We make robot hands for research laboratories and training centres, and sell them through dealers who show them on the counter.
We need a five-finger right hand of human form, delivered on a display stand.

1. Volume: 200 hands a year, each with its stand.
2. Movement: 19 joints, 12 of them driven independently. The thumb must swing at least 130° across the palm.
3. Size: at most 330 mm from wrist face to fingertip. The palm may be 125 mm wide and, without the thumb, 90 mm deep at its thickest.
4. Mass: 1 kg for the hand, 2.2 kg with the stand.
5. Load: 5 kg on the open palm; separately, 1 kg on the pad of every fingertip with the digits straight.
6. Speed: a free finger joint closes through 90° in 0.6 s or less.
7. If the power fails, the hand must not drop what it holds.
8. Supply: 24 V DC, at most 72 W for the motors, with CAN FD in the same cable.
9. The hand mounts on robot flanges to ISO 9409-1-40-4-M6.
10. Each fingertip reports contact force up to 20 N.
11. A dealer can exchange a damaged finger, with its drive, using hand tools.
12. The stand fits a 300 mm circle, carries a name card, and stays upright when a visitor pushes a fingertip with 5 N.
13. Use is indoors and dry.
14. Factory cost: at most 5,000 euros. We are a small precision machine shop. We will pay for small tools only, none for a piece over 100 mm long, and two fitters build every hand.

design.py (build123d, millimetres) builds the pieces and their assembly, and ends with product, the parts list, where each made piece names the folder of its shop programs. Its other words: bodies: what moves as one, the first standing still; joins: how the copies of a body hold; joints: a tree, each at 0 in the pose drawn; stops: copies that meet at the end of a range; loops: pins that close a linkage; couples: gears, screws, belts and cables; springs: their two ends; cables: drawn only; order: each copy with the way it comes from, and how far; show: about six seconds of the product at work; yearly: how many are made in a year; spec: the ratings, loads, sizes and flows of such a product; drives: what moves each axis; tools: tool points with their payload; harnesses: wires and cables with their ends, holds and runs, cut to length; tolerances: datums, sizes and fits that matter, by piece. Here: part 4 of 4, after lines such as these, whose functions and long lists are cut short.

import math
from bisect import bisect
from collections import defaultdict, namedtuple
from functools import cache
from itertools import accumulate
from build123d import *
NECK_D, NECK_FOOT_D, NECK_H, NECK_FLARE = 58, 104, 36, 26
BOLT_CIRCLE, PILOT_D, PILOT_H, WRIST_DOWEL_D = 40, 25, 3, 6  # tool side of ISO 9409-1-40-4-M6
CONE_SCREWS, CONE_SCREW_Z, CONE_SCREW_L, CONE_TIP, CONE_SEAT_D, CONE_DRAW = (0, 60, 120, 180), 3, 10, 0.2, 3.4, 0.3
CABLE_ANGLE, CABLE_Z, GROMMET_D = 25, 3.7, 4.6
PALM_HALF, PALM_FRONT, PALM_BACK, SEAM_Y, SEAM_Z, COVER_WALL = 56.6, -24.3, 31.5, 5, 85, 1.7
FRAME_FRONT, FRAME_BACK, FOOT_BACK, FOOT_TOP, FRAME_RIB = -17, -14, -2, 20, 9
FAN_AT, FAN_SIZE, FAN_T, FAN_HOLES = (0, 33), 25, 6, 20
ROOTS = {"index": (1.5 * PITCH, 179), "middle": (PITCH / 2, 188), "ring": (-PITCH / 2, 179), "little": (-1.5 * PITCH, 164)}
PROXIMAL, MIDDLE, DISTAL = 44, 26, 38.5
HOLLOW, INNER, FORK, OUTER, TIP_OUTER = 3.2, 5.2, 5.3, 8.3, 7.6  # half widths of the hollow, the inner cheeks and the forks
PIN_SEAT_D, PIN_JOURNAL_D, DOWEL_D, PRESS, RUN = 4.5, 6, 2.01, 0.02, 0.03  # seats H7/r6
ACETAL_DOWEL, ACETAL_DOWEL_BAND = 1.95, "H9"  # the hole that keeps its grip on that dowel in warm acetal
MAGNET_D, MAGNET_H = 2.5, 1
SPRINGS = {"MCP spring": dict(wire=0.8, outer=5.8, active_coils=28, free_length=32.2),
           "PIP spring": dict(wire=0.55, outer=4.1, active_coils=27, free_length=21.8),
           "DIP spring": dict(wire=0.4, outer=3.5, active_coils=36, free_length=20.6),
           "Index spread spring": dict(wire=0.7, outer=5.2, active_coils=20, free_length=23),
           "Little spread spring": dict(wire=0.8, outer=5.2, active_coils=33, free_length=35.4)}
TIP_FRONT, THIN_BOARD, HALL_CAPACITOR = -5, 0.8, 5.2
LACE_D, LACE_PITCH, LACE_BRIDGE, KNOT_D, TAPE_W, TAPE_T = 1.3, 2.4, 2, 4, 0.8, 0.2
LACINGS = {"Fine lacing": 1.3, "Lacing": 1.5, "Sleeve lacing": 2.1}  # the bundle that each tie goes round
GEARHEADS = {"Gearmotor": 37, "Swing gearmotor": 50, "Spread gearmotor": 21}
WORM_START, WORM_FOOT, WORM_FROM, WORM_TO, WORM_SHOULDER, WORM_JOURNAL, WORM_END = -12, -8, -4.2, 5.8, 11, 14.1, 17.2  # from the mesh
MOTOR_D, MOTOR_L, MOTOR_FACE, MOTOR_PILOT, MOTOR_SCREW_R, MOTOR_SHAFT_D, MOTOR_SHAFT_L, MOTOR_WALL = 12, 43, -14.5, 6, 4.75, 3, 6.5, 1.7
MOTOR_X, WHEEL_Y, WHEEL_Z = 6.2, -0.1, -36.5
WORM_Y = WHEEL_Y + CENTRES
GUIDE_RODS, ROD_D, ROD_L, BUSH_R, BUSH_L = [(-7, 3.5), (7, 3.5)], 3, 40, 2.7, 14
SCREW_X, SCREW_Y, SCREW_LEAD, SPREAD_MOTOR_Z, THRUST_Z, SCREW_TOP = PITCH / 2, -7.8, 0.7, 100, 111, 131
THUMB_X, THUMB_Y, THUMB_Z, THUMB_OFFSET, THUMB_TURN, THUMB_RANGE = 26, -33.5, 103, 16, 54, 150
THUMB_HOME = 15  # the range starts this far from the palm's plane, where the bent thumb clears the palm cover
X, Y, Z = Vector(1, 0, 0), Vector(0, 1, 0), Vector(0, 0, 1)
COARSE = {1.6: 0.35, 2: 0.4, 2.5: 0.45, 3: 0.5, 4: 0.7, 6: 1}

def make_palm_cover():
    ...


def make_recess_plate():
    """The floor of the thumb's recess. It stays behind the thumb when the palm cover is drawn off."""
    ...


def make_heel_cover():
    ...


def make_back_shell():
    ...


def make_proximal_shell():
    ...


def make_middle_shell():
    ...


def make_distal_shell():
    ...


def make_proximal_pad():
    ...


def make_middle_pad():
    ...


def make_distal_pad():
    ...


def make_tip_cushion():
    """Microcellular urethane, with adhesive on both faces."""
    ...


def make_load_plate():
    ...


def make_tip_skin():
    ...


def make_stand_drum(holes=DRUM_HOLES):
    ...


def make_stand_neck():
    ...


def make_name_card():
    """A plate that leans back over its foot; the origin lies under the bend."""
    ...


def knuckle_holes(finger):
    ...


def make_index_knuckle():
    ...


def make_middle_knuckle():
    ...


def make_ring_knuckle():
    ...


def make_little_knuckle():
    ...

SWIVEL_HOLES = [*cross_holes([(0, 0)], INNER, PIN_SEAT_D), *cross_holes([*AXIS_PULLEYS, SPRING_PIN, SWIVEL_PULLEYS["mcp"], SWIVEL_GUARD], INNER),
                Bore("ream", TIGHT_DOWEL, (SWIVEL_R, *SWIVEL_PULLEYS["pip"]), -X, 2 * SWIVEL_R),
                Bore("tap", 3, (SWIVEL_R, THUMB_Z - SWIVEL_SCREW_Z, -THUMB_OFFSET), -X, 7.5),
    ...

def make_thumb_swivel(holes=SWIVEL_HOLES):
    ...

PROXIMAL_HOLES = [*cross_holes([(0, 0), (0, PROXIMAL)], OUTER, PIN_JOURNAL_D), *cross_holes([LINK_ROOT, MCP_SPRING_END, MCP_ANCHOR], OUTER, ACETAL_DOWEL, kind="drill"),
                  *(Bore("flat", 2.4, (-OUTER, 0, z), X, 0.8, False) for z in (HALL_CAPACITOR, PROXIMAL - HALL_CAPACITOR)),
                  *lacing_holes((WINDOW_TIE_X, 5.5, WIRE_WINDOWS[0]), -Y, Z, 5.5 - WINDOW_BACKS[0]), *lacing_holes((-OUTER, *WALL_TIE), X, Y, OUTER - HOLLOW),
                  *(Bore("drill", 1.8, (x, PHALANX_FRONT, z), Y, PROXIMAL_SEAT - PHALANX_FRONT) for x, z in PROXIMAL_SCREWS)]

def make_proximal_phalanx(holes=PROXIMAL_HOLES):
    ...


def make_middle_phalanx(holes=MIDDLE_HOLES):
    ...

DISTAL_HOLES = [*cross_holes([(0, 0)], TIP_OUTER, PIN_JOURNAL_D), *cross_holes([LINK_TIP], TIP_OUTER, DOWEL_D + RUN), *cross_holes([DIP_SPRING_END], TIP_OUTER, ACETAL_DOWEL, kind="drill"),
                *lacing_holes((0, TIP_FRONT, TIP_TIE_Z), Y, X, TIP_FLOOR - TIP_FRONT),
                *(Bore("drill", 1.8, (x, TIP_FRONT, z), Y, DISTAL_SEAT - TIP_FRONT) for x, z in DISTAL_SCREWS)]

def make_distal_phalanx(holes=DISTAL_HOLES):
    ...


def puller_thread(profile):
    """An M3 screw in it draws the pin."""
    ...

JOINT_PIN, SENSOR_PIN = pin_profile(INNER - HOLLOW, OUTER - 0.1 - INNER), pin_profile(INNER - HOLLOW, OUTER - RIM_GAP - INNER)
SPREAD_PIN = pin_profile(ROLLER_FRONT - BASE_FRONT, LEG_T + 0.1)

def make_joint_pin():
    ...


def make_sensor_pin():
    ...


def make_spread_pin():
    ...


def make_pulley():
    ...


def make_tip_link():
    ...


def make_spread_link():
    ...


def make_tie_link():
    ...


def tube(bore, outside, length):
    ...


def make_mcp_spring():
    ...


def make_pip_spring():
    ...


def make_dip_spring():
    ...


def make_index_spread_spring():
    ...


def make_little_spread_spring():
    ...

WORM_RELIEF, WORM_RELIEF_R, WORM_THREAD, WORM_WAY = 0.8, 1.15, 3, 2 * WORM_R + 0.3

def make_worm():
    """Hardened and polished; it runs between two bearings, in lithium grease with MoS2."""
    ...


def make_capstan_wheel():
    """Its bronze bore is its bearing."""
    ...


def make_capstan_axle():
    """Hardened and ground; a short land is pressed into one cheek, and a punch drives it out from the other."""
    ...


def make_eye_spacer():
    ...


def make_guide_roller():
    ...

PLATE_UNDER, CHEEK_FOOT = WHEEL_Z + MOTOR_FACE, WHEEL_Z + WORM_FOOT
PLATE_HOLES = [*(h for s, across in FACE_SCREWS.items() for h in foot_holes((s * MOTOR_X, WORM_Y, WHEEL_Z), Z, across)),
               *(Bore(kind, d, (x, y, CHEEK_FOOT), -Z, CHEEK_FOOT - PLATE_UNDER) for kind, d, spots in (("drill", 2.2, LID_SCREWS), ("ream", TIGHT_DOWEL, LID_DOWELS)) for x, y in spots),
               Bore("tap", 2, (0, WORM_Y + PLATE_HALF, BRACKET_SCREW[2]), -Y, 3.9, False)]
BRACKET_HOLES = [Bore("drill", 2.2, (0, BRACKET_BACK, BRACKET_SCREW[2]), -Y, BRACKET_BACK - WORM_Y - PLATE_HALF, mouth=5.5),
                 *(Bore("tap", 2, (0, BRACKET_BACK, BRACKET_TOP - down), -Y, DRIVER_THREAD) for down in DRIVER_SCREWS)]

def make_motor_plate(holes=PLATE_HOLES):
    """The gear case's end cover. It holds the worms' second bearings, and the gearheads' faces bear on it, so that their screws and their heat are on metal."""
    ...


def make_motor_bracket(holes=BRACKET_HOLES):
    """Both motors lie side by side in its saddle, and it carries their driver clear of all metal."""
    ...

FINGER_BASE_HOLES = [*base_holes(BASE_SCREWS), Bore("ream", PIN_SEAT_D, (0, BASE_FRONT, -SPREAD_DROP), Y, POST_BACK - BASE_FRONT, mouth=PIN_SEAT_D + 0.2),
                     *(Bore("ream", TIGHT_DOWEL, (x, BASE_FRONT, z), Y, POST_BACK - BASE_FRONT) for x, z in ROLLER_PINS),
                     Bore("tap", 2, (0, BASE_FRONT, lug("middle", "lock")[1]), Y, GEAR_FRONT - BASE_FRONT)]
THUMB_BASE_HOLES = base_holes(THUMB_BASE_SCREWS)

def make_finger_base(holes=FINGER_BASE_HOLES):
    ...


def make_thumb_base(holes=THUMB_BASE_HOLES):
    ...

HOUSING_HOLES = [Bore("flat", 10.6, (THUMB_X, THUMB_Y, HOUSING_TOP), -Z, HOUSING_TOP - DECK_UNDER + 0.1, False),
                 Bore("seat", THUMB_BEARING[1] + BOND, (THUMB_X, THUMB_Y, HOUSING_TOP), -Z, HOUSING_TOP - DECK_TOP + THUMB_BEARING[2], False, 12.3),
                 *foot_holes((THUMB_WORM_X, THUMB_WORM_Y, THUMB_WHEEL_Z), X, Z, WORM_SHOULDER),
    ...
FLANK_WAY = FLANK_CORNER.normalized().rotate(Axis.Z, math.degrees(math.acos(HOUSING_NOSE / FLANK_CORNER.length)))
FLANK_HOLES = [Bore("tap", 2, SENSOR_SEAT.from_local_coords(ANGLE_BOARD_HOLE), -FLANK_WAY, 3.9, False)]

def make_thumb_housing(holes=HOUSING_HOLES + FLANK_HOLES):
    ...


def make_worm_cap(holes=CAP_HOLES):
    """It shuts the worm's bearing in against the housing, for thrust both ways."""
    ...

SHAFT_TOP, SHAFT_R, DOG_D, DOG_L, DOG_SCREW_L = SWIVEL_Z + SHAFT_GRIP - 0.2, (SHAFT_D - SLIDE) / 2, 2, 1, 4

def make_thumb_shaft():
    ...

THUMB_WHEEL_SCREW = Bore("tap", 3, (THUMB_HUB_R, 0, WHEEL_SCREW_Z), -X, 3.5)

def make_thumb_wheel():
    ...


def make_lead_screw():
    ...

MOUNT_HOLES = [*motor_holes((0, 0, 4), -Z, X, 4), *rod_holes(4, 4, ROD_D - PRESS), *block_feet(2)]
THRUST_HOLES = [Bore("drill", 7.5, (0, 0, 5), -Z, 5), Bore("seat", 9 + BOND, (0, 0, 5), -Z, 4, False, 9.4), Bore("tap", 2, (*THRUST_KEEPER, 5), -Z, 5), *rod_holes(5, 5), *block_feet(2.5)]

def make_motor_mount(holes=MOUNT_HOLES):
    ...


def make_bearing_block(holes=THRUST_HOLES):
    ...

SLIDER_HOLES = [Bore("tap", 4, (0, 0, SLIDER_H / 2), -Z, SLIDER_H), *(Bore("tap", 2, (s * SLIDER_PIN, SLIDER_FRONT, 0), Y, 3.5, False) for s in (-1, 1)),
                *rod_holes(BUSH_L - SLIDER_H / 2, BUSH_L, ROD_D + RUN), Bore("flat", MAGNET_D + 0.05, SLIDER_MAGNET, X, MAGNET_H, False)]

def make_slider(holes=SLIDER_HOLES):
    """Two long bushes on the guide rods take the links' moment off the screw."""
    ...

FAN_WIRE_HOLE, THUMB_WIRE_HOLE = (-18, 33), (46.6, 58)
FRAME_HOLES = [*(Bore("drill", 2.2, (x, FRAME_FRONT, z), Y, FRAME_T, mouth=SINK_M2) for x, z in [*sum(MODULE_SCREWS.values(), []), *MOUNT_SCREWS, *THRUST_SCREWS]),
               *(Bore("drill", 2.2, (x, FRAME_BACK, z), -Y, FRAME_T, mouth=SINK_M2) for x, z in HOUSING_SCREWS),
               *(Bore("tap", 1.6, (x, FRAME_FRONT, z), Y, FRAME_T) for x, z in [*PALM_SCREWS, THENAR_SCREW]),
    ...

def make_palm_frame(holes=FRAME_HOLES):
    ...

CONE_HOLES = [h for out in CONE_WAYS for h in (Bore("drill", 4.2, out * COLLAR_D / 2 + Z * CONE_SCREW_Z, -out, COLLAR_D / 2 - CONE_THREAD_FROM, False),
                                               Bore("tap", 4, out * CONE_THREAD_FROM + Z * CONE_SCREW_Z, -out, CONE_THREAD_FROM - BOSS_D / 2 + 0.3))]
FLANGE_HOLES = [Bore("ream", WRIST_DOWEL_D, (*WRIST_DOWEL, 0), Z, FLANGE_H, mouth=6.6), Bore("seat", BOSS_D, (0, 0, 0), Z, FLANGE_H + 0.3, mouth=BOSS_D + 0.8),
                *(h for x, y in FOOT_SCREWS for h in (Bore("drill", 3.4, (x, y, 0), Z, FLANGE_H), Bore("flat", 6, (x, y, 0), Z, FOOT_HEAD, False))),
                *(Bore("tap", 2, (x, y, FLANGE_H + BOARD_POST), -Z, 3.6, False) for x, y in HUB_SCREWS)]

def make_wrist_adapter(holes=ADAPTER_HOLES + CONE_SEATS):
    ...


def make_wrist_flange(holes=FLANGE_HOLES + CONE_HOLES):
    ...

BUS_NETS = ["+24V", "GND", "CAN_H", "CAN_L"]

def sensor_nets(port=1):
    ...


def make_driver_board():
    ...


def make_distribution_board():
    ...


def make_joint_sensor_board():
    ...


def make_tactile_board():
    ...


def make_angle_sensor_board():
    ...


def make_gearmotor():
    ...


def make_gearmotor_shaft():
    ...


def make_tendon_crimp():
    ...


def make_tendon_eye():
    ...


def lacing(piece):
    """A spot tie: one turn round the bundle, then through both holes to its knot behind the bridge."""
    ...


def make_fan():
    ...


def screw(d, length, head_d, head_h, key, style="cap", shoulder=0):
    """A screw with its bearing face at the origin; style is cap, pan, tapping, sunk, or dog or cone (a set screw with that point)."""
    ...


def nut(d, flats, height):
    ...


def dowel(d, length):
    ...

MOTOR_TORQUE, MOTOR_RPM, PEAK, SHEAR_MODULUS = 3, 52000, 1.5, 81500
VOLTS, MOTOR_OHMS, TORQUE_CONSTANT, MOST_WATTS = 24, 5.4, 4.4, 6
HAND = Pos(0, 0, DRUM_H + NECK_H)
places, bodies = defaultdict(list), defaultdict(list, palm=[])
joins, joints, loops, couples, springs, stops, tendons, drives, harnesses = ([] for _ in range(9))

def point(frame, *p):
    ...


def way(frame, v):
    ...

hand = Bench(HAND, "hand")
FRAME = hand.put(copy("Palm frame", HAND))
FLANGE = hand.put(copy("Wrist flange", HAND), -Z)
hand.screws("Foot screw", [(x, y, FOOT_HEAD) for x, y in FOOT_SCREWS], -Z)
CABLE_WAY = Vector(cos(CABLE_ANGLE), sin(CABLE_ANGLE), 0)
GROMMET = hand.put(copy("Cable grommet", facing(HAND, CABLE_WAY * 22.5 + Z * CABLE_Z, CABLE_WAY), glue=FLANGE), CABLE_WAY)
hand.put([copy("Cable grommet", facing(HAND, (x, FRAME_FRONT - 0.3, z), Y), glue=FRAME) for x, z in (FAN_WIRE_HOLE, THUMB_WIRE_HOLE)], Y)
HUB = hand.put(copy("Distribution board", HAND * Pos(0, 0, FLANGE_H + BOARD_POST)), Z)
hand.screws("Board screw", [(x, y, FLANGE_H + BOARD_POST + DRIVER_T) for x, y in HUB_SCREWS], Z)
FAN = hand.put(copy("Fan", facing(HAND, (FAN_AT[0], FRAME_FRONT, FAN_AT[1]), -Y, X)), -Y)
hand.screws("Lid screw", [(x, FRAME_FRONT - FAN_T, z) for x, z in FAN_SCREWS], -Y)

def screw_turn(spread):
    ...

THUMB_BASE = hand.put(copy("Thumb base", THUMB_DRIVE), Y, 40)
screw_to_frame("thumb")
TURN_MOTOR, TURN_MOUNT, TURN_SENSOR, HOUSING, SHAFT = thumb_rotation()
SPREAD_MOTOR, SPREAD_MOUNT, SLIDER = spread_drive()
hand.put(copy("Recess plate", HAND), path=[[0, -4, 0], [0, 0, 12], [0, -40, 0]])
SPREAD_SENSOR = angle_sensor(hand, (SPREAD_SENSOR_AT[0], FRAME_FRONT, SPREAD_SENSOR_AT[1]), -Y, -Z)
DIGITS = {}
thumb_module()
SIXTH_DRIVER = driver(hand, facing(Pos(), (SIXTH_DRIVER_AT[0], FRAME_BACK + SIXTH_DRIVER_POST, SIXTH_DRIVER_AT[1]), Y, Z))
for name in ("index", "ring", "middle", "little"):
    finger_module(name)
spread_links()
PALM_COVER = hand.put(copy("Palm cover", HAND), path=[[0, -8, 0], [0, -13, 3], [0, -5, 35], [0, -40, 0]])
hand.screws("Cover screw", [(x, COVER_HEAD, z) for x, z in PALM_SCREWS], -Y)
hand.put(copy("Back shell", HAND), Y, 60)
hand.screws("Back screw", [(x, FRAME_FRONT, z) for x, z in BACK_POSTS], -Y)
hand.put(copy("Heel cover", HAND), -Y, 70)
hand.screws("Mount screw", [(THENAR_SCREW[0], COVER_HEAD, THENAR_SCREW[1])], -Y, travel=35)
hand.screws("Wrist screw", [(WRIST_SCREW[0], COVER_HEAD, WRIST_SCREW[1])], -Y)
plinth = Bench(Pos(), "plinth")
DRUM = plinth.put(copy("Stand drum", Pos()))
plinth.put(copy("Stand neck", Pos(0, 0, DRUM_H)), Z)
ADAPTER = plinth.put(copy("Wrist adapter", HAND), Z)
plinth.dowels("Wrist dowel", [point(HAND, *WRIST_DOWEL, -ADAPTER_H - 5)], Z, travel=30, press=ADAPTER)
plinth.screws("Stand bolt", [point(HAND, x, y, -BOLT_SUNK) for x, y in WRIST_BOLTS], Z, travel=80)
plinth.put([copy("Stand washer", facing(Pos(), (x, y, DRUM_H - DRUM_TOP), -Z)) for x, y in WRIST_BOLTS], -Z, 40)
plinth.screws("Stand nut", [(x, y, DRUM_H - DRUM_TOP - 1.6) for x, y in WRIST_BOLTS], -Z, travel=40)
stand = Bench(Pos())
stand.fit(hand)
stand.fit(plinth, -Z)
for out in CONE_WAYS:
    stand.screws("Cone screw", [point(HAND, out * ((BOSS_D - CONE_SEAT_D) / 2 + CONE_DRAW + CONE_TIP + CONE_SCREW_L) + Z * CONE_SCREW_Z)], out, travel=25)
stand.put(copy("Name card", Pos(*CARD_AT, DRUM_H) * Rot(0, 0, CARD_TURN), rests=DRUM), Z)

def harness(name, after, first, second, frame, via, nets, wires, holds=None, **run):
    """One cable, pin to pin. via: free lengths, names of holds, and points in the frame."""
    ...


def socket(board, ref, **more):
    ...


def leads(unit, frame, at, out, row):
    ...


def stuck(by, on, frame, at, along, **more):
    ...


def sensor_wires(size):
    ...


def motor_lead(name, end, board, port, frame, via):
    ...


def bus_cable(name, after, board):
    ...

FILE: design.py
def wire_digit(digit, module, drive, links):
    """Two motor leads, the bus, and the I2C line through the hollow joints to the angle sensors and the fingertip."""
    board, mcp, dip = drive["driver"][0], links["mcp"], links["dip"]
    for joint in ("pip", "mcp"):
        x, rear, port = drive[joint]["side"] * MOTOR_X, PLATE_UNDER - MOTOR_L, 1 if drive[joint]["side"] < 0 else 2
        motor_lead(f"{digit} {joint} motor lead", leads(drive[joint]["unit"][0], module, (x, WORM_Y, rear), -Z, -X), board, port, module, [28, (x, WORM_Y + 5.8, rear - 6.5)])
    bus_cable(digit, board if digit == "thumb" else f"@{digit} module", board)
    held = lambda via: {name: tie for name, tie in links["ties"].items() if name in via}
    pads = lambda unit, ref, out: socket(links[unit], ref, out=out, after=links[unit])
    via = [11.7, "wall", 52.4, (-1.4, 0.5, PROXIMAL), (-1.3, 0.5, 57), (-1, 0.5, PROXIMAL + MIDDLE), "tip", 13, point(mcp.inverse() * dip, 0, 0, 18.5)]
    harness(f"{digit} fingertip cable", links["distal"], pads("sensor", "J2", way(mcp, X)), pads("tactile", "J1", way(dip, Y)), mcp, via, sensor_nets(), sensor_wires("AWG36"), held(via))
    if digit == "thumb":  # laced under and over the hollow shaft, it twists along all of it, side by side with the tendons; its plug goes on after threading
        rise, *beyond = (point(HAND.inverse() * mcp, p) for p in ((-1.9, 6, -THUMB_OFFSET), (-2.1, 0.5, -3.4), (-1.4, 0, 5)))
        frame, via = HAND, [90, (48, 20, 59), (49, 8, 63), (THUMB_WIRE_HOLE[0], FRAME_BACK, THUMB_WIRE_HOLE[1]), (41, -31, 50), (31, -37, 46.5), "housing", 57.5, rise, "root", 22.5, *beyond]
    else:  # over the knuckle's back, and between the hubs of its pulleys
        frame, via = mcp, [35, point(mcp.inverse() * module, -6.5, 21, -15), "root", 24.6, (-2.1, 0.5, -3.4), (-1.2, 0, 5)]
    via += ["relief", 2.5]
    harness(f"{digit} joint cable", links["root"], socket(board, "J4", after=board, fitted_in_place=digit == "thumb"), pads("sensor", "J1", way(mcp, X)),
            frame, via, sensor_nets(), sensor_wires("AWG32"), held(via))
    if digit == "thumb":  # a PTFE sleeve covers it in the shaft
        via = harnesses[-1]["runs"][0]["via"]
        low, high = via.index("housing"), via.index("root")
        harnesses[-1]["runs"] = [via[:low + 1], {"via": via[low:high + 1], "cover": "sleeve"}, via[high:]]


def wire_palm(board):
    """The sixth driver's two motors and two sensors, the fan, and the supply lead."""
    bus_cable("palm", board, board)
    motor_lead("rotation motor lead", leads(TURN_MOTOR, TURN_MOUNT, (0, 0, -MOTOR_L), -Z, X), board, 2, HAND, [41, (-40, -15.5, 68), (-39.5, -6, 69), (-31, 1, 70)])
    motor_lead("spread motor lead", leads(SPREAD_MOTOR, SPREAD_MOUNT, (0, 0, -MOTOR_L), -Z, X), board, 1, HAND, [80, (8, -8, 48), (-4, -8, 53), (-19, -9, 73), (-26, -7, 81), (-27, -1, 82)])
    over_motor = lambda z: stuck("tape", SPREAD_MOTOR, HAND, (SCREW_X, SCREW_Y + MOTOR_D / 2 + 0.9, z), X)
    harness("spread sensor cable", board, socket(SPREAD_SENSOR, "J1", out=[0, -1, 0]), socket(board, "J4", keyed="label"), HAND,
            [68, (-3, -21, 114), (-9, -20, 103), (-10, -20, 92), (-9, -15.5, 88.5), (-2, -6, 92.5), "motor", 50, (28, -4, 92), (42, -4, 90), (46.5, -1, 85.5)], sensor_nets(), sensor_wires("AWG32"), {"motor": over_motor(94)})
    harness("rotation sensor cable", board, socket(TURN_SENSOR, "J1", out=way(HAND, FLANK_WAY)), socket(board, "J5", keyed="label"), HAND,
            [62, (4, -23, 79), (-5, -15.5, 85.5), (0, -7, 88.5), "motor", 60, (24, -6, 87), (28, -8, 74), (38, -7, 68.5), (46, -3, 68.5)],
            [a if a == b else f"{a}>{b}" for a, b in zip(sensor_nets(), sensor_nets(2))], sensor_wires("AWG32"), {"motor": over_motor(90.5)})
    harness("fan lead", FAN, leads(FAN, HAND, (FAN_AT[0] - FAN_SIZE / 2, FRAME_FRONT - 4, FAN_AT[1]), -X, Z), socket(HUB, "J7", fitted_in_place=True), HAND,
            [35, (FAN_WIRE_HOLE[0], FRAME_BACK, FAN_WIRE_HOLE[1]), (-16, -3, 30)], ["+24V>+24V_7", "GND"], [("AWG30 PTFE red", 0.03), ("AWG30 PTFE black", 0.03)])
    # The supply lead is bonded into its grommet, which takes the pull
    beyond = {"by": "open", "at": point(HAND, 54, 126, 2 - NECK_H), "out": [0, -1, 0], "pitch": 1.5, "row": [1, 0, 0]}
    harness("supply lead", HUB, socket(HUB, "J8", out=[0, 0, -1]), beyond, HAND, [15, "grommet", 131, (40, 32, -1), (47, 67, -4), (52, 97, -18)],
            ["VIN", *BUS_NETS[1:]], [("AWG24 red", 3), ("AWG24 black", 3), ("AWG24 white", 0.05), ("AWG24 blue", 0.05)],
            {"grommet": {"by": GROMMET, "at": point(HAND, CABLE_WAY * 25.25 + Z * CABLE_Z), "along": list(CABLE_WAY)}}, cover="twisted")


for name, parts in DIGITS.items():
    wire_digit(name, *parts)
wire_palm(SIXTH_DRIVER[0])


def placed(piece, shape):
    return [place * shape for place in places[piece]]


if __name__ == "__main__":
    assembly = Compound(children=[
        *placed("Stand drum", make_stand_drum()),  # Stand drum
        *placed("Stand neck", make_stand_neck()),  # Stand neck
        *placed("Name card", make_name_card()),  # Name card
        *placed("Wrist adapter", make_wrist_adapter()),  # Wrist adapter
        *placed("Wrist flange", make_wrist_flange()),  # Wrist flange
        *placed("Palm frame", make_palm_frame()),  # Palm frame
        *placed("Palm cover", make_palm_cover()),  # Palm cover
        *placed("Recess plate", make_recess_plate()),  # Recess plate
        *placed("Heel cover", make_heel_cover()),  # Heel cover
        *placed("Back shell", make_back_shell()),  # Back shell
        *placed("Motor plate", make_motor_plate()),  # Motor plate
        *placed("Motor bracket", make_motor_bracket()),  # Motor bracket
        *placed("Finger base", make_finger_base()),  # Finger base
        *placed("Thumb base", make_thumb_base()),  # Thumb base
        *placed("Worm", make_worm()),  # Worm
        *placed("Capstan wheel", make_capstan_wheel()),  # Capstan wheel
        *placed("Capstan axle", make_capstan_axle()),  # Capstan axle
        *placed("Guide roller", make_guide_roller()),  # Guide roller
        *placed("Eye spacer", make_eye_spacer()),  # Eye spacer
        *placed("Index knuckle", make_index_knuckle()),  # Index knuckle
        *placed("Middle knuckle", make_middle_knuckle()),  # Middle knuckle
        *placed("Ring knuckle", make_ring_knuckle()),  # Ring knuckle
        *placed("Little knuckle", make_little_knuckle()),  # Little knuckle
        *placed("Spread pin", make_spread_pin()),  # Spread pin
        *placed("Proximal phalanx", make_proximal_phalanx()),  # Proximal phalanx
        *placed("Middle phalanx", make_middle_phalanx()),  # Middle phalanx
        *placed("Distal phalanx", make_distal_phalanx()),  # Distal phalanx
        *placed("Joint pin", make_joint_pin()),  # Joint pin
        *placed("Sensor pin", make_sensor_pin()),  # Sensor pin
        *placed("Pulley", make_pulley()),  # Pulley
        *placed("Tip link", make_tip_link()),  # Tip link
        *placed("MCP spring", make_mcp_spring()),  # MCP spring
        *placed("PIP spring", make_pip_spring()),  # PIP spring
        *placed("DIP spring", make_dip_spring()),  # DIP spring
        *placed("Index spread spring", make_index_spread_spring()),  # Index spread spring
        *placed("Little spread spring", make_little_spread_spring()),  # Little spread spring
        *placed("Proximal shell", make_proximal_shell()),  # Proximal shell
        *placed("Middle shell", make_middle_shell()),  # Middle shell
        *placed("Distal shell", make_distal_shell()),  # Distal shell
        *placed("Proximal pad", make_proximal_pad()),  # Proximal pad
        *placed("Middle pad", make_middle_pad()),  # Middle pad
        *placed("Distal pad", make_distal_pad()),  # Distal pad
        *placed("Tip cushion", make_tip_cushion()),  # Tip cushion
        *placed("Load plate", make_load_plate()),  # Load plate
        *placed("Tip skin", make_tip_skin()),  # Tip skin
        *placed("Thumb housing", make_thumb_housing()),  # Thumb housing
        *placed("Worm cap", make_worm_cap()),  # Worm cap
        *placed("Thumb shaft", make_thumb_shaft()),  # Thumb shaft
        *placed("Thumb wheel", make_thumb_wheel()),  # Thumb wheel
        *placed("Thumb swivel", make_thumb_swivel()),  # Thumb swivel
        *placed("Motor mount", make_motor_mount()),  # Motor mount
        *placed("Bearing block", make_bearing_block()),  # Bearing block
        *placed("Lead screw", make_lead_screw()),  # Lead screw
        *placed("Slider", make_slider()),  # Slider
        *placed("Spread link", make_spread_link()),  # Spread link
        *placed("Tie link", make_tie_link()),  # Tie link
        *placed("Driver board", make_driver_board()),  # Driver board
        *placed("Distribution board", make_distribution_board()),  # Distribution board
        *placed("Joint sensor board", make_joint_sensor_board()),  # Joint sensor board
        *placed("Tactile board", make_tactile_board()),  # Tactile board
        *placed("Angle sensor board", make_angle_sensor_board()),  # Angle sensor board
        *placed("Gearmotor", make_gearmotor()),  # Gearmotor
        *placed("Gearmotor shaft", make_gearmotor_shaft()),  # Gearmotor shaft
        *placed("Swing gearmotor", make_gearmotor()),  # Swing gearmotor
        *placed("Swing gearmotor shaft", make_gearmotor_shaft()),  # Swing gearmotor shaft
        *placed("Spread gearmotor", make_gearmotor()),  # Spread gearmotor
        *placed("Spread gearmotor shaft", make_gearmotor_shaft()),  # Spread gearmotor shaft
        *placed("Fan", make_fan()),  # Fan
        *placed("Worm bearing inner ring", tube(4, 6.4, 4)),  # Worm bearing inner ring
        *placed("Worm bearing outer ring", tube(6.5, 11, 4)),  # Worm bearing outer ring
        *placed("Foot bearing inner ring", tube(5, 6.4, 3)),  # Foot bearing inner ring
        *placed("Foot bearing outer ring", tube(6.5, 9, 3)),  # Foot bearing outer ring
        *placed("Screw bearing inner ring", tube(4, 5.6, 4)),  # Screw bearing inner ring
        *placed("Screw bearing outer ring", tube(5.7, 9, 4)),  # Screw bearing outer ring
        *placed("Thumb bearing inner ring", tube(8, 9.9, 3.5)),  # Thumb bearing inner ring
        *placed("Thumb bearing outer ring", tube(10, 12, 3.5)),  # Thumb bearing outer ring
        *placed("Thrust bearing lower ring", tube(8.2, 15.8, 3.4)),  # Thrust bearing lower ring
        *placed("Thrust bearing upper ring", tube(8, 16, 1.5)),  # Thrust bearing upper ring
        *placed("Joint magnet", tube(0, MAGNET_D, MAGNET_H)),  # Joint magnet
        *placed("Ring magnet", tube(10, 13, 2.5)),  # Ring magnet
        *placed("Tendon crimp", make_tendon_crimp()),  # Tendon crimp
        *placed("Fine lacing", lacing("Fine lacing")),  # Fine lacing
        *placed("Lacing", lacing("Lacing")),  # Lacing
        *placed("Sleeve lacing", lacing("Sleeve lacing")),  # Sleeve lacing
        *placed("Tendon eye", make_tendon_eye()),  # Tendon eye
        *placed("Cable grommet", tube(3.3, GROMMET_D - 0.04, 5.5)),  # Cable grommet
        *placed("Dowel 2x8", dowel(DOWEL_D, 8)),  # Dowel 2x8
        *placed("Dowel 2x10", dowel(DOWEL_D, 10)),  # Dowel 2x10
        *placed("Dowel 2x12", dowel(DOWEL_D, 12)),  # Dowel 2x12
        *placed("Dowel 2x14", dowel(DOWEL_D, 14)),  # Dowel 2x14
        *placed("Dowel 2x16", dowel(DOWEL_D, 16)),  # Dowel 2x16
        *placed("Dowel 2x18", dowel(DOWEL_D, 18)),  # Dowel 2x18
        *placed("Guide rod", dowel(ROD_D, ROD_L)),  # Guide rod
        *placed("Wrist dowel", dowel(WRIST_DOWEL_D, 20)),  # Wrist dowel
        *placed("Worm nut", nut(3, 5.5, 1.5)),  # Worm nut
        *placed("Lead screw nut", nut(4, 7, 2.2)),  # Lead screw nut
        *placed("Motor screw", screw(1.6, 4, 3, 1.6, 1.5)),  # Motor screw
        *placed("Mount screw", screw(1.6, 6, 3, 1.6, 1.5)),  # Mount screw
        *placed("Lid screw", screw(2, 8, 3.8, 2, 1.5)),  # Lid screw
        *placed("Plate screw", screw(2, 12, 3.8, 2, 1.5)),  # Plate screw
        *placed("Clamp screw", screw(2.5, 8, 4.5, 2.5, 2)),  # Clamp screw
        *placed("Lock screw", screw(2, 6, 3.8, 2, 1.5)),  # Lock screw
        *placed("Wrist screw", screw(2.5, 6, 4.5, 2.5, 2)),  # Wrist screw
        *placed("Foot screw", screw(3, 10, 5.5, 3, 2.5)),  # Foot screw
        *placed("Stand bolt", screw(6, 50, 10, 6, 5)),  # Stand bolt
        *placed("Stand washer", tube(6.4, 12, 1.6)),  # Stand washer
        *placed("Stand nut", nut(6, 10, 5.2)),  # Stand nut
        *placed("Frame screw", screw(2, 6, 4.48, 1.24, 1.3, "sunk")),  # Frame screw
        *placed("Board screw", screw(2, 4, 4, 1.6, 0, "pan")),  # Board screw
        *placed("Cover screw", screw(1.6, 6, 3.2, 1.3, 0, "pan")),  # Cover screw
        *placed("Driver screw", screw(2, 5, 4, 1.6, 0, "pan")),  # Driver screw
        *placed("Set screw", screw(3, DOG_SCREW_L, 0, 0, 1.5, "dog")),  # Set screw
        *placed("Cone screw", screw(4, CONE_SCREW_L, 0, 0, 2, "cone")),  # Cone screw
        *placed("Back screw", screw(2.2, 9.5, 4.2, 1.8, 0, "tapping")),  # Back screw
        *placed("Pad screw", screw(1.6, 12, 3, 1.3, 0, "tapping")),  # Pad screw
        *placed("Long pad screw", screw(1.6, 16, 3, 1.3, 0, "tapping")),  # Long pad screw
        *placed("Shoulder screw", screw(2, 2.8, 5, 1.4, 1.5, shoulder=1.6)),  # Shoulder screw
    ])

MADE = {
    "Stand drum": ("MDF", "white paint"),
    "Stand neck": ("beech", "white paint"),
    "Name card": ("aluminium 5052-H32", "#62656b paint"),
    "Wrist adapter": ("aluminium 7075-T6", "black anodised"),
    "Wrist flange": ("aluminium 6061-T6", "black anodised"),
    "Palm frame": ("aluminium 6061-T6", "black anodised"),
    "Palm cover": ("PA12", "#363c3f paint"),
    "Recess plate": ("PA12", "#363c3f paint"),
    "Heel cover": ("PA12", "#363c3f paint"),
    "Back shell": ("PA12", "white paint"),
    "Motor plate": ("aluminium 6061-T6", "aluminium"),
    "Motor bracket": ("acetal (POM)", "black plastic"),
    "Finger base": ("aluminium 7075-T6", "black anodised"),
    "Thumb base": ("aluminium 6061-T6", "black anodised"),
    "Worm": ("stainless steel 420", "steel"),
    "Capstan wheel": ("phosphor bronze", "bronze"),
    "Capstan axle": ("stainless steel 420", "steel"),
    "Guide roller": ("nickel silver", "nickel"),
    "Eye spacer": ("acetal (POM)", "black plastic"),
    **{f"{finger.title()} knuckle": ("aluminium 7075-T6", "black anodised") for finger in ROOTS},
    "Spread pin": ("phosphor bronze", "bronze"),
    "Proximal phalanx": ("acetal (POM)", "black plastic"),
    "Middle phalanx": ("aluminium 7075-T6", "black anodised"),
    "Distal phalanx": ("acetal (POM)", "black plastic"),
    "Joint pin": ("stainless steel 303", "stainless steel"),
    "Sensor pin": ("stainless steel 303", "stainless steel"),
    "Pulley": ("nickel silver", "nickel"),
    "Tip link": ("stainless steel 304", "stainless steel"),
    **dict.fromkeys(SPRINGS, ("spring steel", "blackened steel")),
    "Proximal shell": ("PC-ABS", "white plastic"),
    "Middle shell": ("PC-ABS", "white plastic"),
    "Distal shell": ("PC-ABS", "white plastic"),
    "Proximal pad": ("TPU", "#44484a plastic"),
    "Middle pad": ("TPU", "#44484a plastic"),
    "Distal pad": ("TPU", "#44484a plastic"),
    "Tip cushion": ("foam", "black plastic"),
    "Load plate": ("stainless steel 304", "stainless steel"),
    "Tip skin": ("rubber NBR", "#1c1c1e plastic"),
    "Thumb housing": ("aluminium 6061-T6", "black anodised"),
    "Worm cap": ("aluminium 6061-T6", "aluminium"),
    "Thumb shaft": ("stainless steel 303", "stainless steel"),
    "Thumb wheel": ("phosphor bronze", "bronze"),
    "Thumb swivel": ("aluminium 7075-T6", "#363c3f anodised"),
    "Motor mount": ("aluminium 6061-T6", "aluminium"),
    "Bearing block": ("aluminium 6061-T6", "aluminium"),
    "Lead screw": ("stainless steel 303", "stainless steel"),
    "Slider": ("brass C360", "brass"),
    "Spread link": ("stainless steel 304", "stainless steel"),
    "Tie link": ("stainless steel 304", "stainless steel"),
    "Driver board": ("FR4", "green plastic"),
    "Distribution board": ("FR4", "green plastic"),
    "Joint sensor board": ("FR4", "black plastic"),
    "Tactile board": ("FR4", "black plastic"),
    "Angle sensor board": ("FR4", "green plastic"),
}
GEARMOTOR = (f"brushless coreless gear motor 12 mm, 3 W, {MOTOR_TORQUE} mNm, winding {MOTOR_OHMS} ohm and {TORQUE_CONSTANT} mNm/A, for a current-limited {VOLTS} V drive, {MOTOR_RPM} rpm at no load, "
             "{}:1 high-speed planetary gearhead for that input speed, 3 mm shaft with two flats, Hall sensors")
MOTOR_THREADS = [{"male": False, "d": 1.6, "pitch": 0.35, "from": [s * MOTOR_SCREW_R, 0, 0], "to": [s * MOTOR_SCREW_R, 0, -3]} for s in (-1, 1)]
SHOULDER_THREAD = [{"male": True, "d": 2, "pitch": 0.4, "from": [0, 0, 0], "to": [0, 0, -2.8]}]


def hard_steel(name, grams):
    return {"bought": name, "material": "bearing steel 100Cr6", "finish": "steel", "grams": grams}


BOUGHT = {
    **{motor: {"bought": GEARMOTOR.format(ratio), "finish": "stainless steel", "material": "stainless steel 304", "grams": 22, "threads": MOTOR_THREADS} for motor, ratio in GEARHEADS.items()},
    **{f"{motor} shaft": {"bought": GEARMOTOR.format(ratio), "finish": "steel", "material": "stainless steel 420", "grams": 0.4} for motor, ratio in GEARHEADS.items()},
    "Fan": {"bought": "fan 25 x 25 x 6, 24 V 0.7 W", "finish": "black plastic", "material": "PBT-GF30", "grams": 5},
    "Worm bearing inner ring": hard_steel("ball bearing 694ZZ 4 x 11 x 4", 0.55),
    "Worm bearing outer ring": hard_steel("ball bearing 694ZZ 4 x 11 x 4", 1.15),
    "Foot bearing inner ring": hard_steel("ball bearing MR95ZZ 5 x 9 x 3", 0.2),
    "Foot bearing outer ring": hard_steel("ball bearing MR95ZZ 5 x 9 x 3", 0.4),
    "Screw bearing inner ring": {"bought": "BEARING 684"},
    "Screw bearing outer ring": {"bought": "BEARING 684"},
    "Thumb bearing inner ring": hard_steel("ball bearing MR128ZZ 8 x 12 x 3.5", 0.35),
    "Thumb bearing outer ring": hard_steel("ball bearing MR128ZZ 8 x 12 x 3.5", 0.65),
    "Thrust bearing lower ring": hard_steel("thrust ball bearing F8-16M 8 x 16 x 5", 2.4),
    "Thrust bearing upper ring": hard_steel("thrust ball bearing F8-16M 8 x 16 x 5", 1.5),
    "Joint magnet": {"bought": "disc magnet 2.5 x 1, diametrically magnetised", "finish": "nickel", "grams": 0.04},
    "Ring magnet": {"bought": "ring magnet 13 x 10 x 2.5, diametrically magnetised", "finish": "nickel", "grams": 1},
    "Tendon crimp": {"bought": "swaged ball stop 2.4 mm for 0.76 mm rope", "finish": "stainless steel", "material": "stainless steel 304", "grams": 0.05},
    "Tendon eye": {"bought": "swaged eye terminal for 0.76 mm rope", "finish": "stainless steel", "material": "stainless steel 304", "grams": 0.1},
    **{piece: {"bought": f"waxed polyester lacing twine, flat braid {TAPE_W} x {TAPE_T}, tied round {d} mm", "finish": "black plastic", "material": "PET", "flexible": True, "grams": 0.01} for piece, d in LACINGS.items()},
    "Cable grommet": {"bought": "rubber cable grommet sleeve 3.3 x 4.6", "finish": "black rubber", "material": "rubber", "grams": 0.1},
    **{f"Dowel 2x{length}": hard_steel(f"hardened dowel pin 2 x {length}, 0.01 oversize", round(0.0245 * length, 2)) for length in (8, 10, 12, 14, 16, 18)},
    "Guide rod": hard_steel("hardened dowel pin 3 x 40 (ISO 8734)", 2.2),
    "Wrist dowel": hard_steel("hardened dowel pin 6 x 20 (ISO 8734)", 4.4),
    "Worm nut": {"bought": "ISO4035 M3"},
    "Lead screw nut": {"bought": "ISO4035 M4"},
    "Motor screw": {"bought": "ISO4762 M1.6x4"},
    "Mount screw": {"bought": "ISO4762 M1.6x6", "finish": "blackened steel"},
    "Lid screw": {"bought": "ISO4762 M2x8", "finish": "blackened steel"},
    "Plate screw": {"bought": "ISO4762 M2x12", "finish": "blackened steel"},
    "Clamp screw": {"bought": "ISO4762 M2.5x8", "finish": "blackened steel"},
    "Lock screw": {"bought": "ISO4762 M2x6", "finish": "blackened steel"},
    "Wrist screw": {"bought": "ISO4762 M2.5x6", "finish": "blackened steel"},
    "Foot screw": {"bought": "ISO4762 M3x10"},
    "Stand bolt": {"bought": "ISO4762 M6x50"},
    "Stand nut": {"bought": "ISO4032 M6"},
    "Stand washer": {"bought": "ISO7089 M6"},
    "Frame screw": {"bought": "ISO10642 M2x6"},
    "Board screw": {"bought": "ISO7045 M2x4"},
    "Cover screw": {"bought": "ISO7045 M1.6x6", "finish": "blackened steel"},
    "Driver screw": {"bought": "ISO7045 M2x5"},
    "Set screw": {"bought": "set screw M3 x 4 with dog point (ISO 4028)", "finish": "blackened steel", "material": "alloy steel 42CrMo4", "grams": 0.14,
                  "threads": [{"male": True, "d": 3, "pitch": 0.5, "from": [0, 0, 0], "to": [0, 0, DOG_L - DOG_SCREW_L]}]},
    "Cone screw": {"bought": "set screw M4 x 10 with cone point (ISO 4027)", "finish": "blackened steel", "material": "alloy steel 42CrMo4", "grams": 0.7,
                   "threads": [{"male": True, "d": 4, "pitch": 0.7, "from": [0, 0, 0], "to": [0, 0, 2 - CONE_TIP - CONE_SCREW_L]}]},
    "Back screw": {"bought": "TAPPING 2.2x9.5"},
    "Pad screw": {"bought": "TAPPING 1.6x12", "finish": "blackened steel"},

    "Long pad screw": {"bought": "TAPPING 1.6x16", "finish": "blackened steel"},
    "Shoulder screw": {"bought": "shoulder screw M2, shoulder 3 x 1.6", "finish": "blackened steel", "material": "alloy steel 42CrMo4", "grams": 0.35, "threads": SHOULDER_THREAD},
}


def tapped(holes):
    return [{"male": False, "d": h.d, "pitch": COARSE[h.d], "from": list(Vector(h.at)), "to": list(Vector(h.at) + h.way * h.depth)} for h in holes if h.kind == "tap"]


THREADS = {"Wrist flange": tapped(FLANGE_HOLES + CONE_HOLES), "Palm frame": tapped(FRAME_HOLES), "Motor plate": tapped(PLATE_HOLES), "Motor bracket": tapped(BRACKET_HOLES),
           "Finger base": tapped(FINGER_BASE_HOLES), "Thumb base": tapped(THUMB_BASE_HOLES), "Thumb housing": tapped(HOUSING_HOLES + FLANK_HOLES), "Thumb wheel": tapped([THUMB_WHEEL_SCREW]),
           "Thumb swivel": tapped(SWIVEL_HOLES), "Motor mount": tapped(MOUNT_HOLES), "Bearing block": tapped(THRUST_HOLES), "Slider": tapped(SLIDER_HOLES),
           "Joint pin": tapped([puller_thread(JOINT_PIN)]), "Spread pin": tapped([puller_thread(SPREAD_PIN)]),
           **{f"{finger.title()} knuckle": tapped(knuckle_holes(finger)) for finger in ("index", "ring", "little")},
           "Worm": [{"male": True, "d": WORM_THREAD, "pitch": COARSE[WORM_THREAD], "from": [0, 0, WORM_END], "to": [0, 0, WORM_JOURNAL]}],
           "Lead screw": [{"male": True, "d": 4, "pitch": SCREW_LEAD, "from": [0, 0, SCREW_TOP], "to": [0, 0, THRUST_Z + 3.5]}]}


def dowel_bands(holes):
    return {"features": [{"at": [x, *h.at[1:]], "d": h.d, "size": ACETAL_DOWEL_BAND} for h in holes if h.d == ACETAL_DOWEL for x in (-FORK, FORK)]}


def curl(mcp, pip, fingers=ROOTS):
    return {f"{finger} {joint}": angle for finger in fingers for joint, angle in (("mcp", mcp), ("pip", pip))}


product = {
    "name": "Five-finger tendon-driven dexterous robot hand on its display stand",
    "yearly": 200,
    "pieces": {**{name: {"folder": name.lower().replace(" ", "_"), "material": material, "finish": finish, **({"threads": THREADS[name]} if name in THREADS else {})}
                  for name, (material, finish) in MADE.items()}, **BOUGHT},
    "bodies": bodies, "joins": joins, "joints": joints, "loops": loops, "couples": couples, "stops": stops, "springs": springs,
    "drives": drives,
    "tolerances": {"Proximal phalanx": dowel_bands(PROXIMAL_HOLES), "Distal phalanx": dowel_bands(DISTAL_HOLES)},
    "tools": [{"on": PALM_COVER, "at": point(HAND, 0, PALM_FRONT - 20, 140), "payload_kg": 5},
              *({"on": links["distal"], "at": point(links["dip"], 0, TIP_FRONT, 26), "payload_kg": 1} for _, _, links in DIGITS.values())],
    # Rails. 24 V, 3 A from the host by the supply lead (AWG24), through the distribution board's 4 A fuse, reverse diode and surge clamp;
    #   from there 0.5 A (0.75 A fuse) and CAN FD to each of six drivers by its bus cable (JST GH), and 0.03 A (0.1 A fuse) to the fan by the fan lead (JST SH).
    #   3.3 V, 0.1 A from each driver's own converter feeds its controller, its motors' Hall switches and its sensors.
    # Motors. A finger's driver runs its PIP motor on J1 and its MCP motor on J2, the thumb's the other way round; the palm's runs spread on J1 and thumb rotation on J2.
    #   At 4.4 mNm/A a motor takes 0.68 A for its rated torque and 1.02 A at peak (thumb rotation 0.76 A); its bridge chops the 24 V at 100 kHz down to the 5.5 V that 5.4 ohm need,
    #   and draws 6 W, or 0.25 A, from the bus at most. Its lead (JST SH, AWG32) carries
    #   three phases of 0.55 A rms and three Hall signals. No brakes: the worms lock themselves at rest, and still need friction rings against shaking.
    # Sensors. I2C on J4 of a digit's driver: the joint cable reaches the MCP and PIP angle sensors, the fingertip cable goes on to the tactile board.
    #   The palm's driver reads the spread slider on J4 and the thumb's rotation on J5. Each driver has a thermistor over its motors, and works out their windings' heat from it and their current.
    # Stop. The host's emergency stop cuts the 24 V, and the drivers switch off when the bus falls silent.
    "cables": tendons, "harnesses": harnesses,
    "order": stand.steps,
    "show": [{"move": {"lead screw": screw_turn(0), "thumb rotation": THUMB_HOME - THUMB_TURN}, "seconds": 0.9},
             {"move": curl(72, 72), "seconds": 1},
             {"move": {"thumb rotation": 0, **curl(25, 35, ["thumb"])}, "seconds": 0.6},
             {"move": {**curl(0, 0), **curl(0, 0, ["thumb"])}, "seconds": 1},
             {"move": {"thumb rotation": 25, **curl(77, 5, ["index"]), **curl(56, 0, ["thumb"])}, "seconds": 1},
             {"move": {"thumb rotation": 60, **curl(0, 0, ["index"]), **curl(30, 40, ["thumb"])}, "seconds": 0.8},
             {"move": {"lead screw": 0, "thumb rotation": 0, **curl(0, 0, ["thumb"])}, "seconds": 0.9}],
    "spec": {"grams": 1000 + 1200, "volts": VOLTS, "watts": MOST_WATTS * len(drives), "mates": [[ADAPTER, "PCD 40"]]},
}
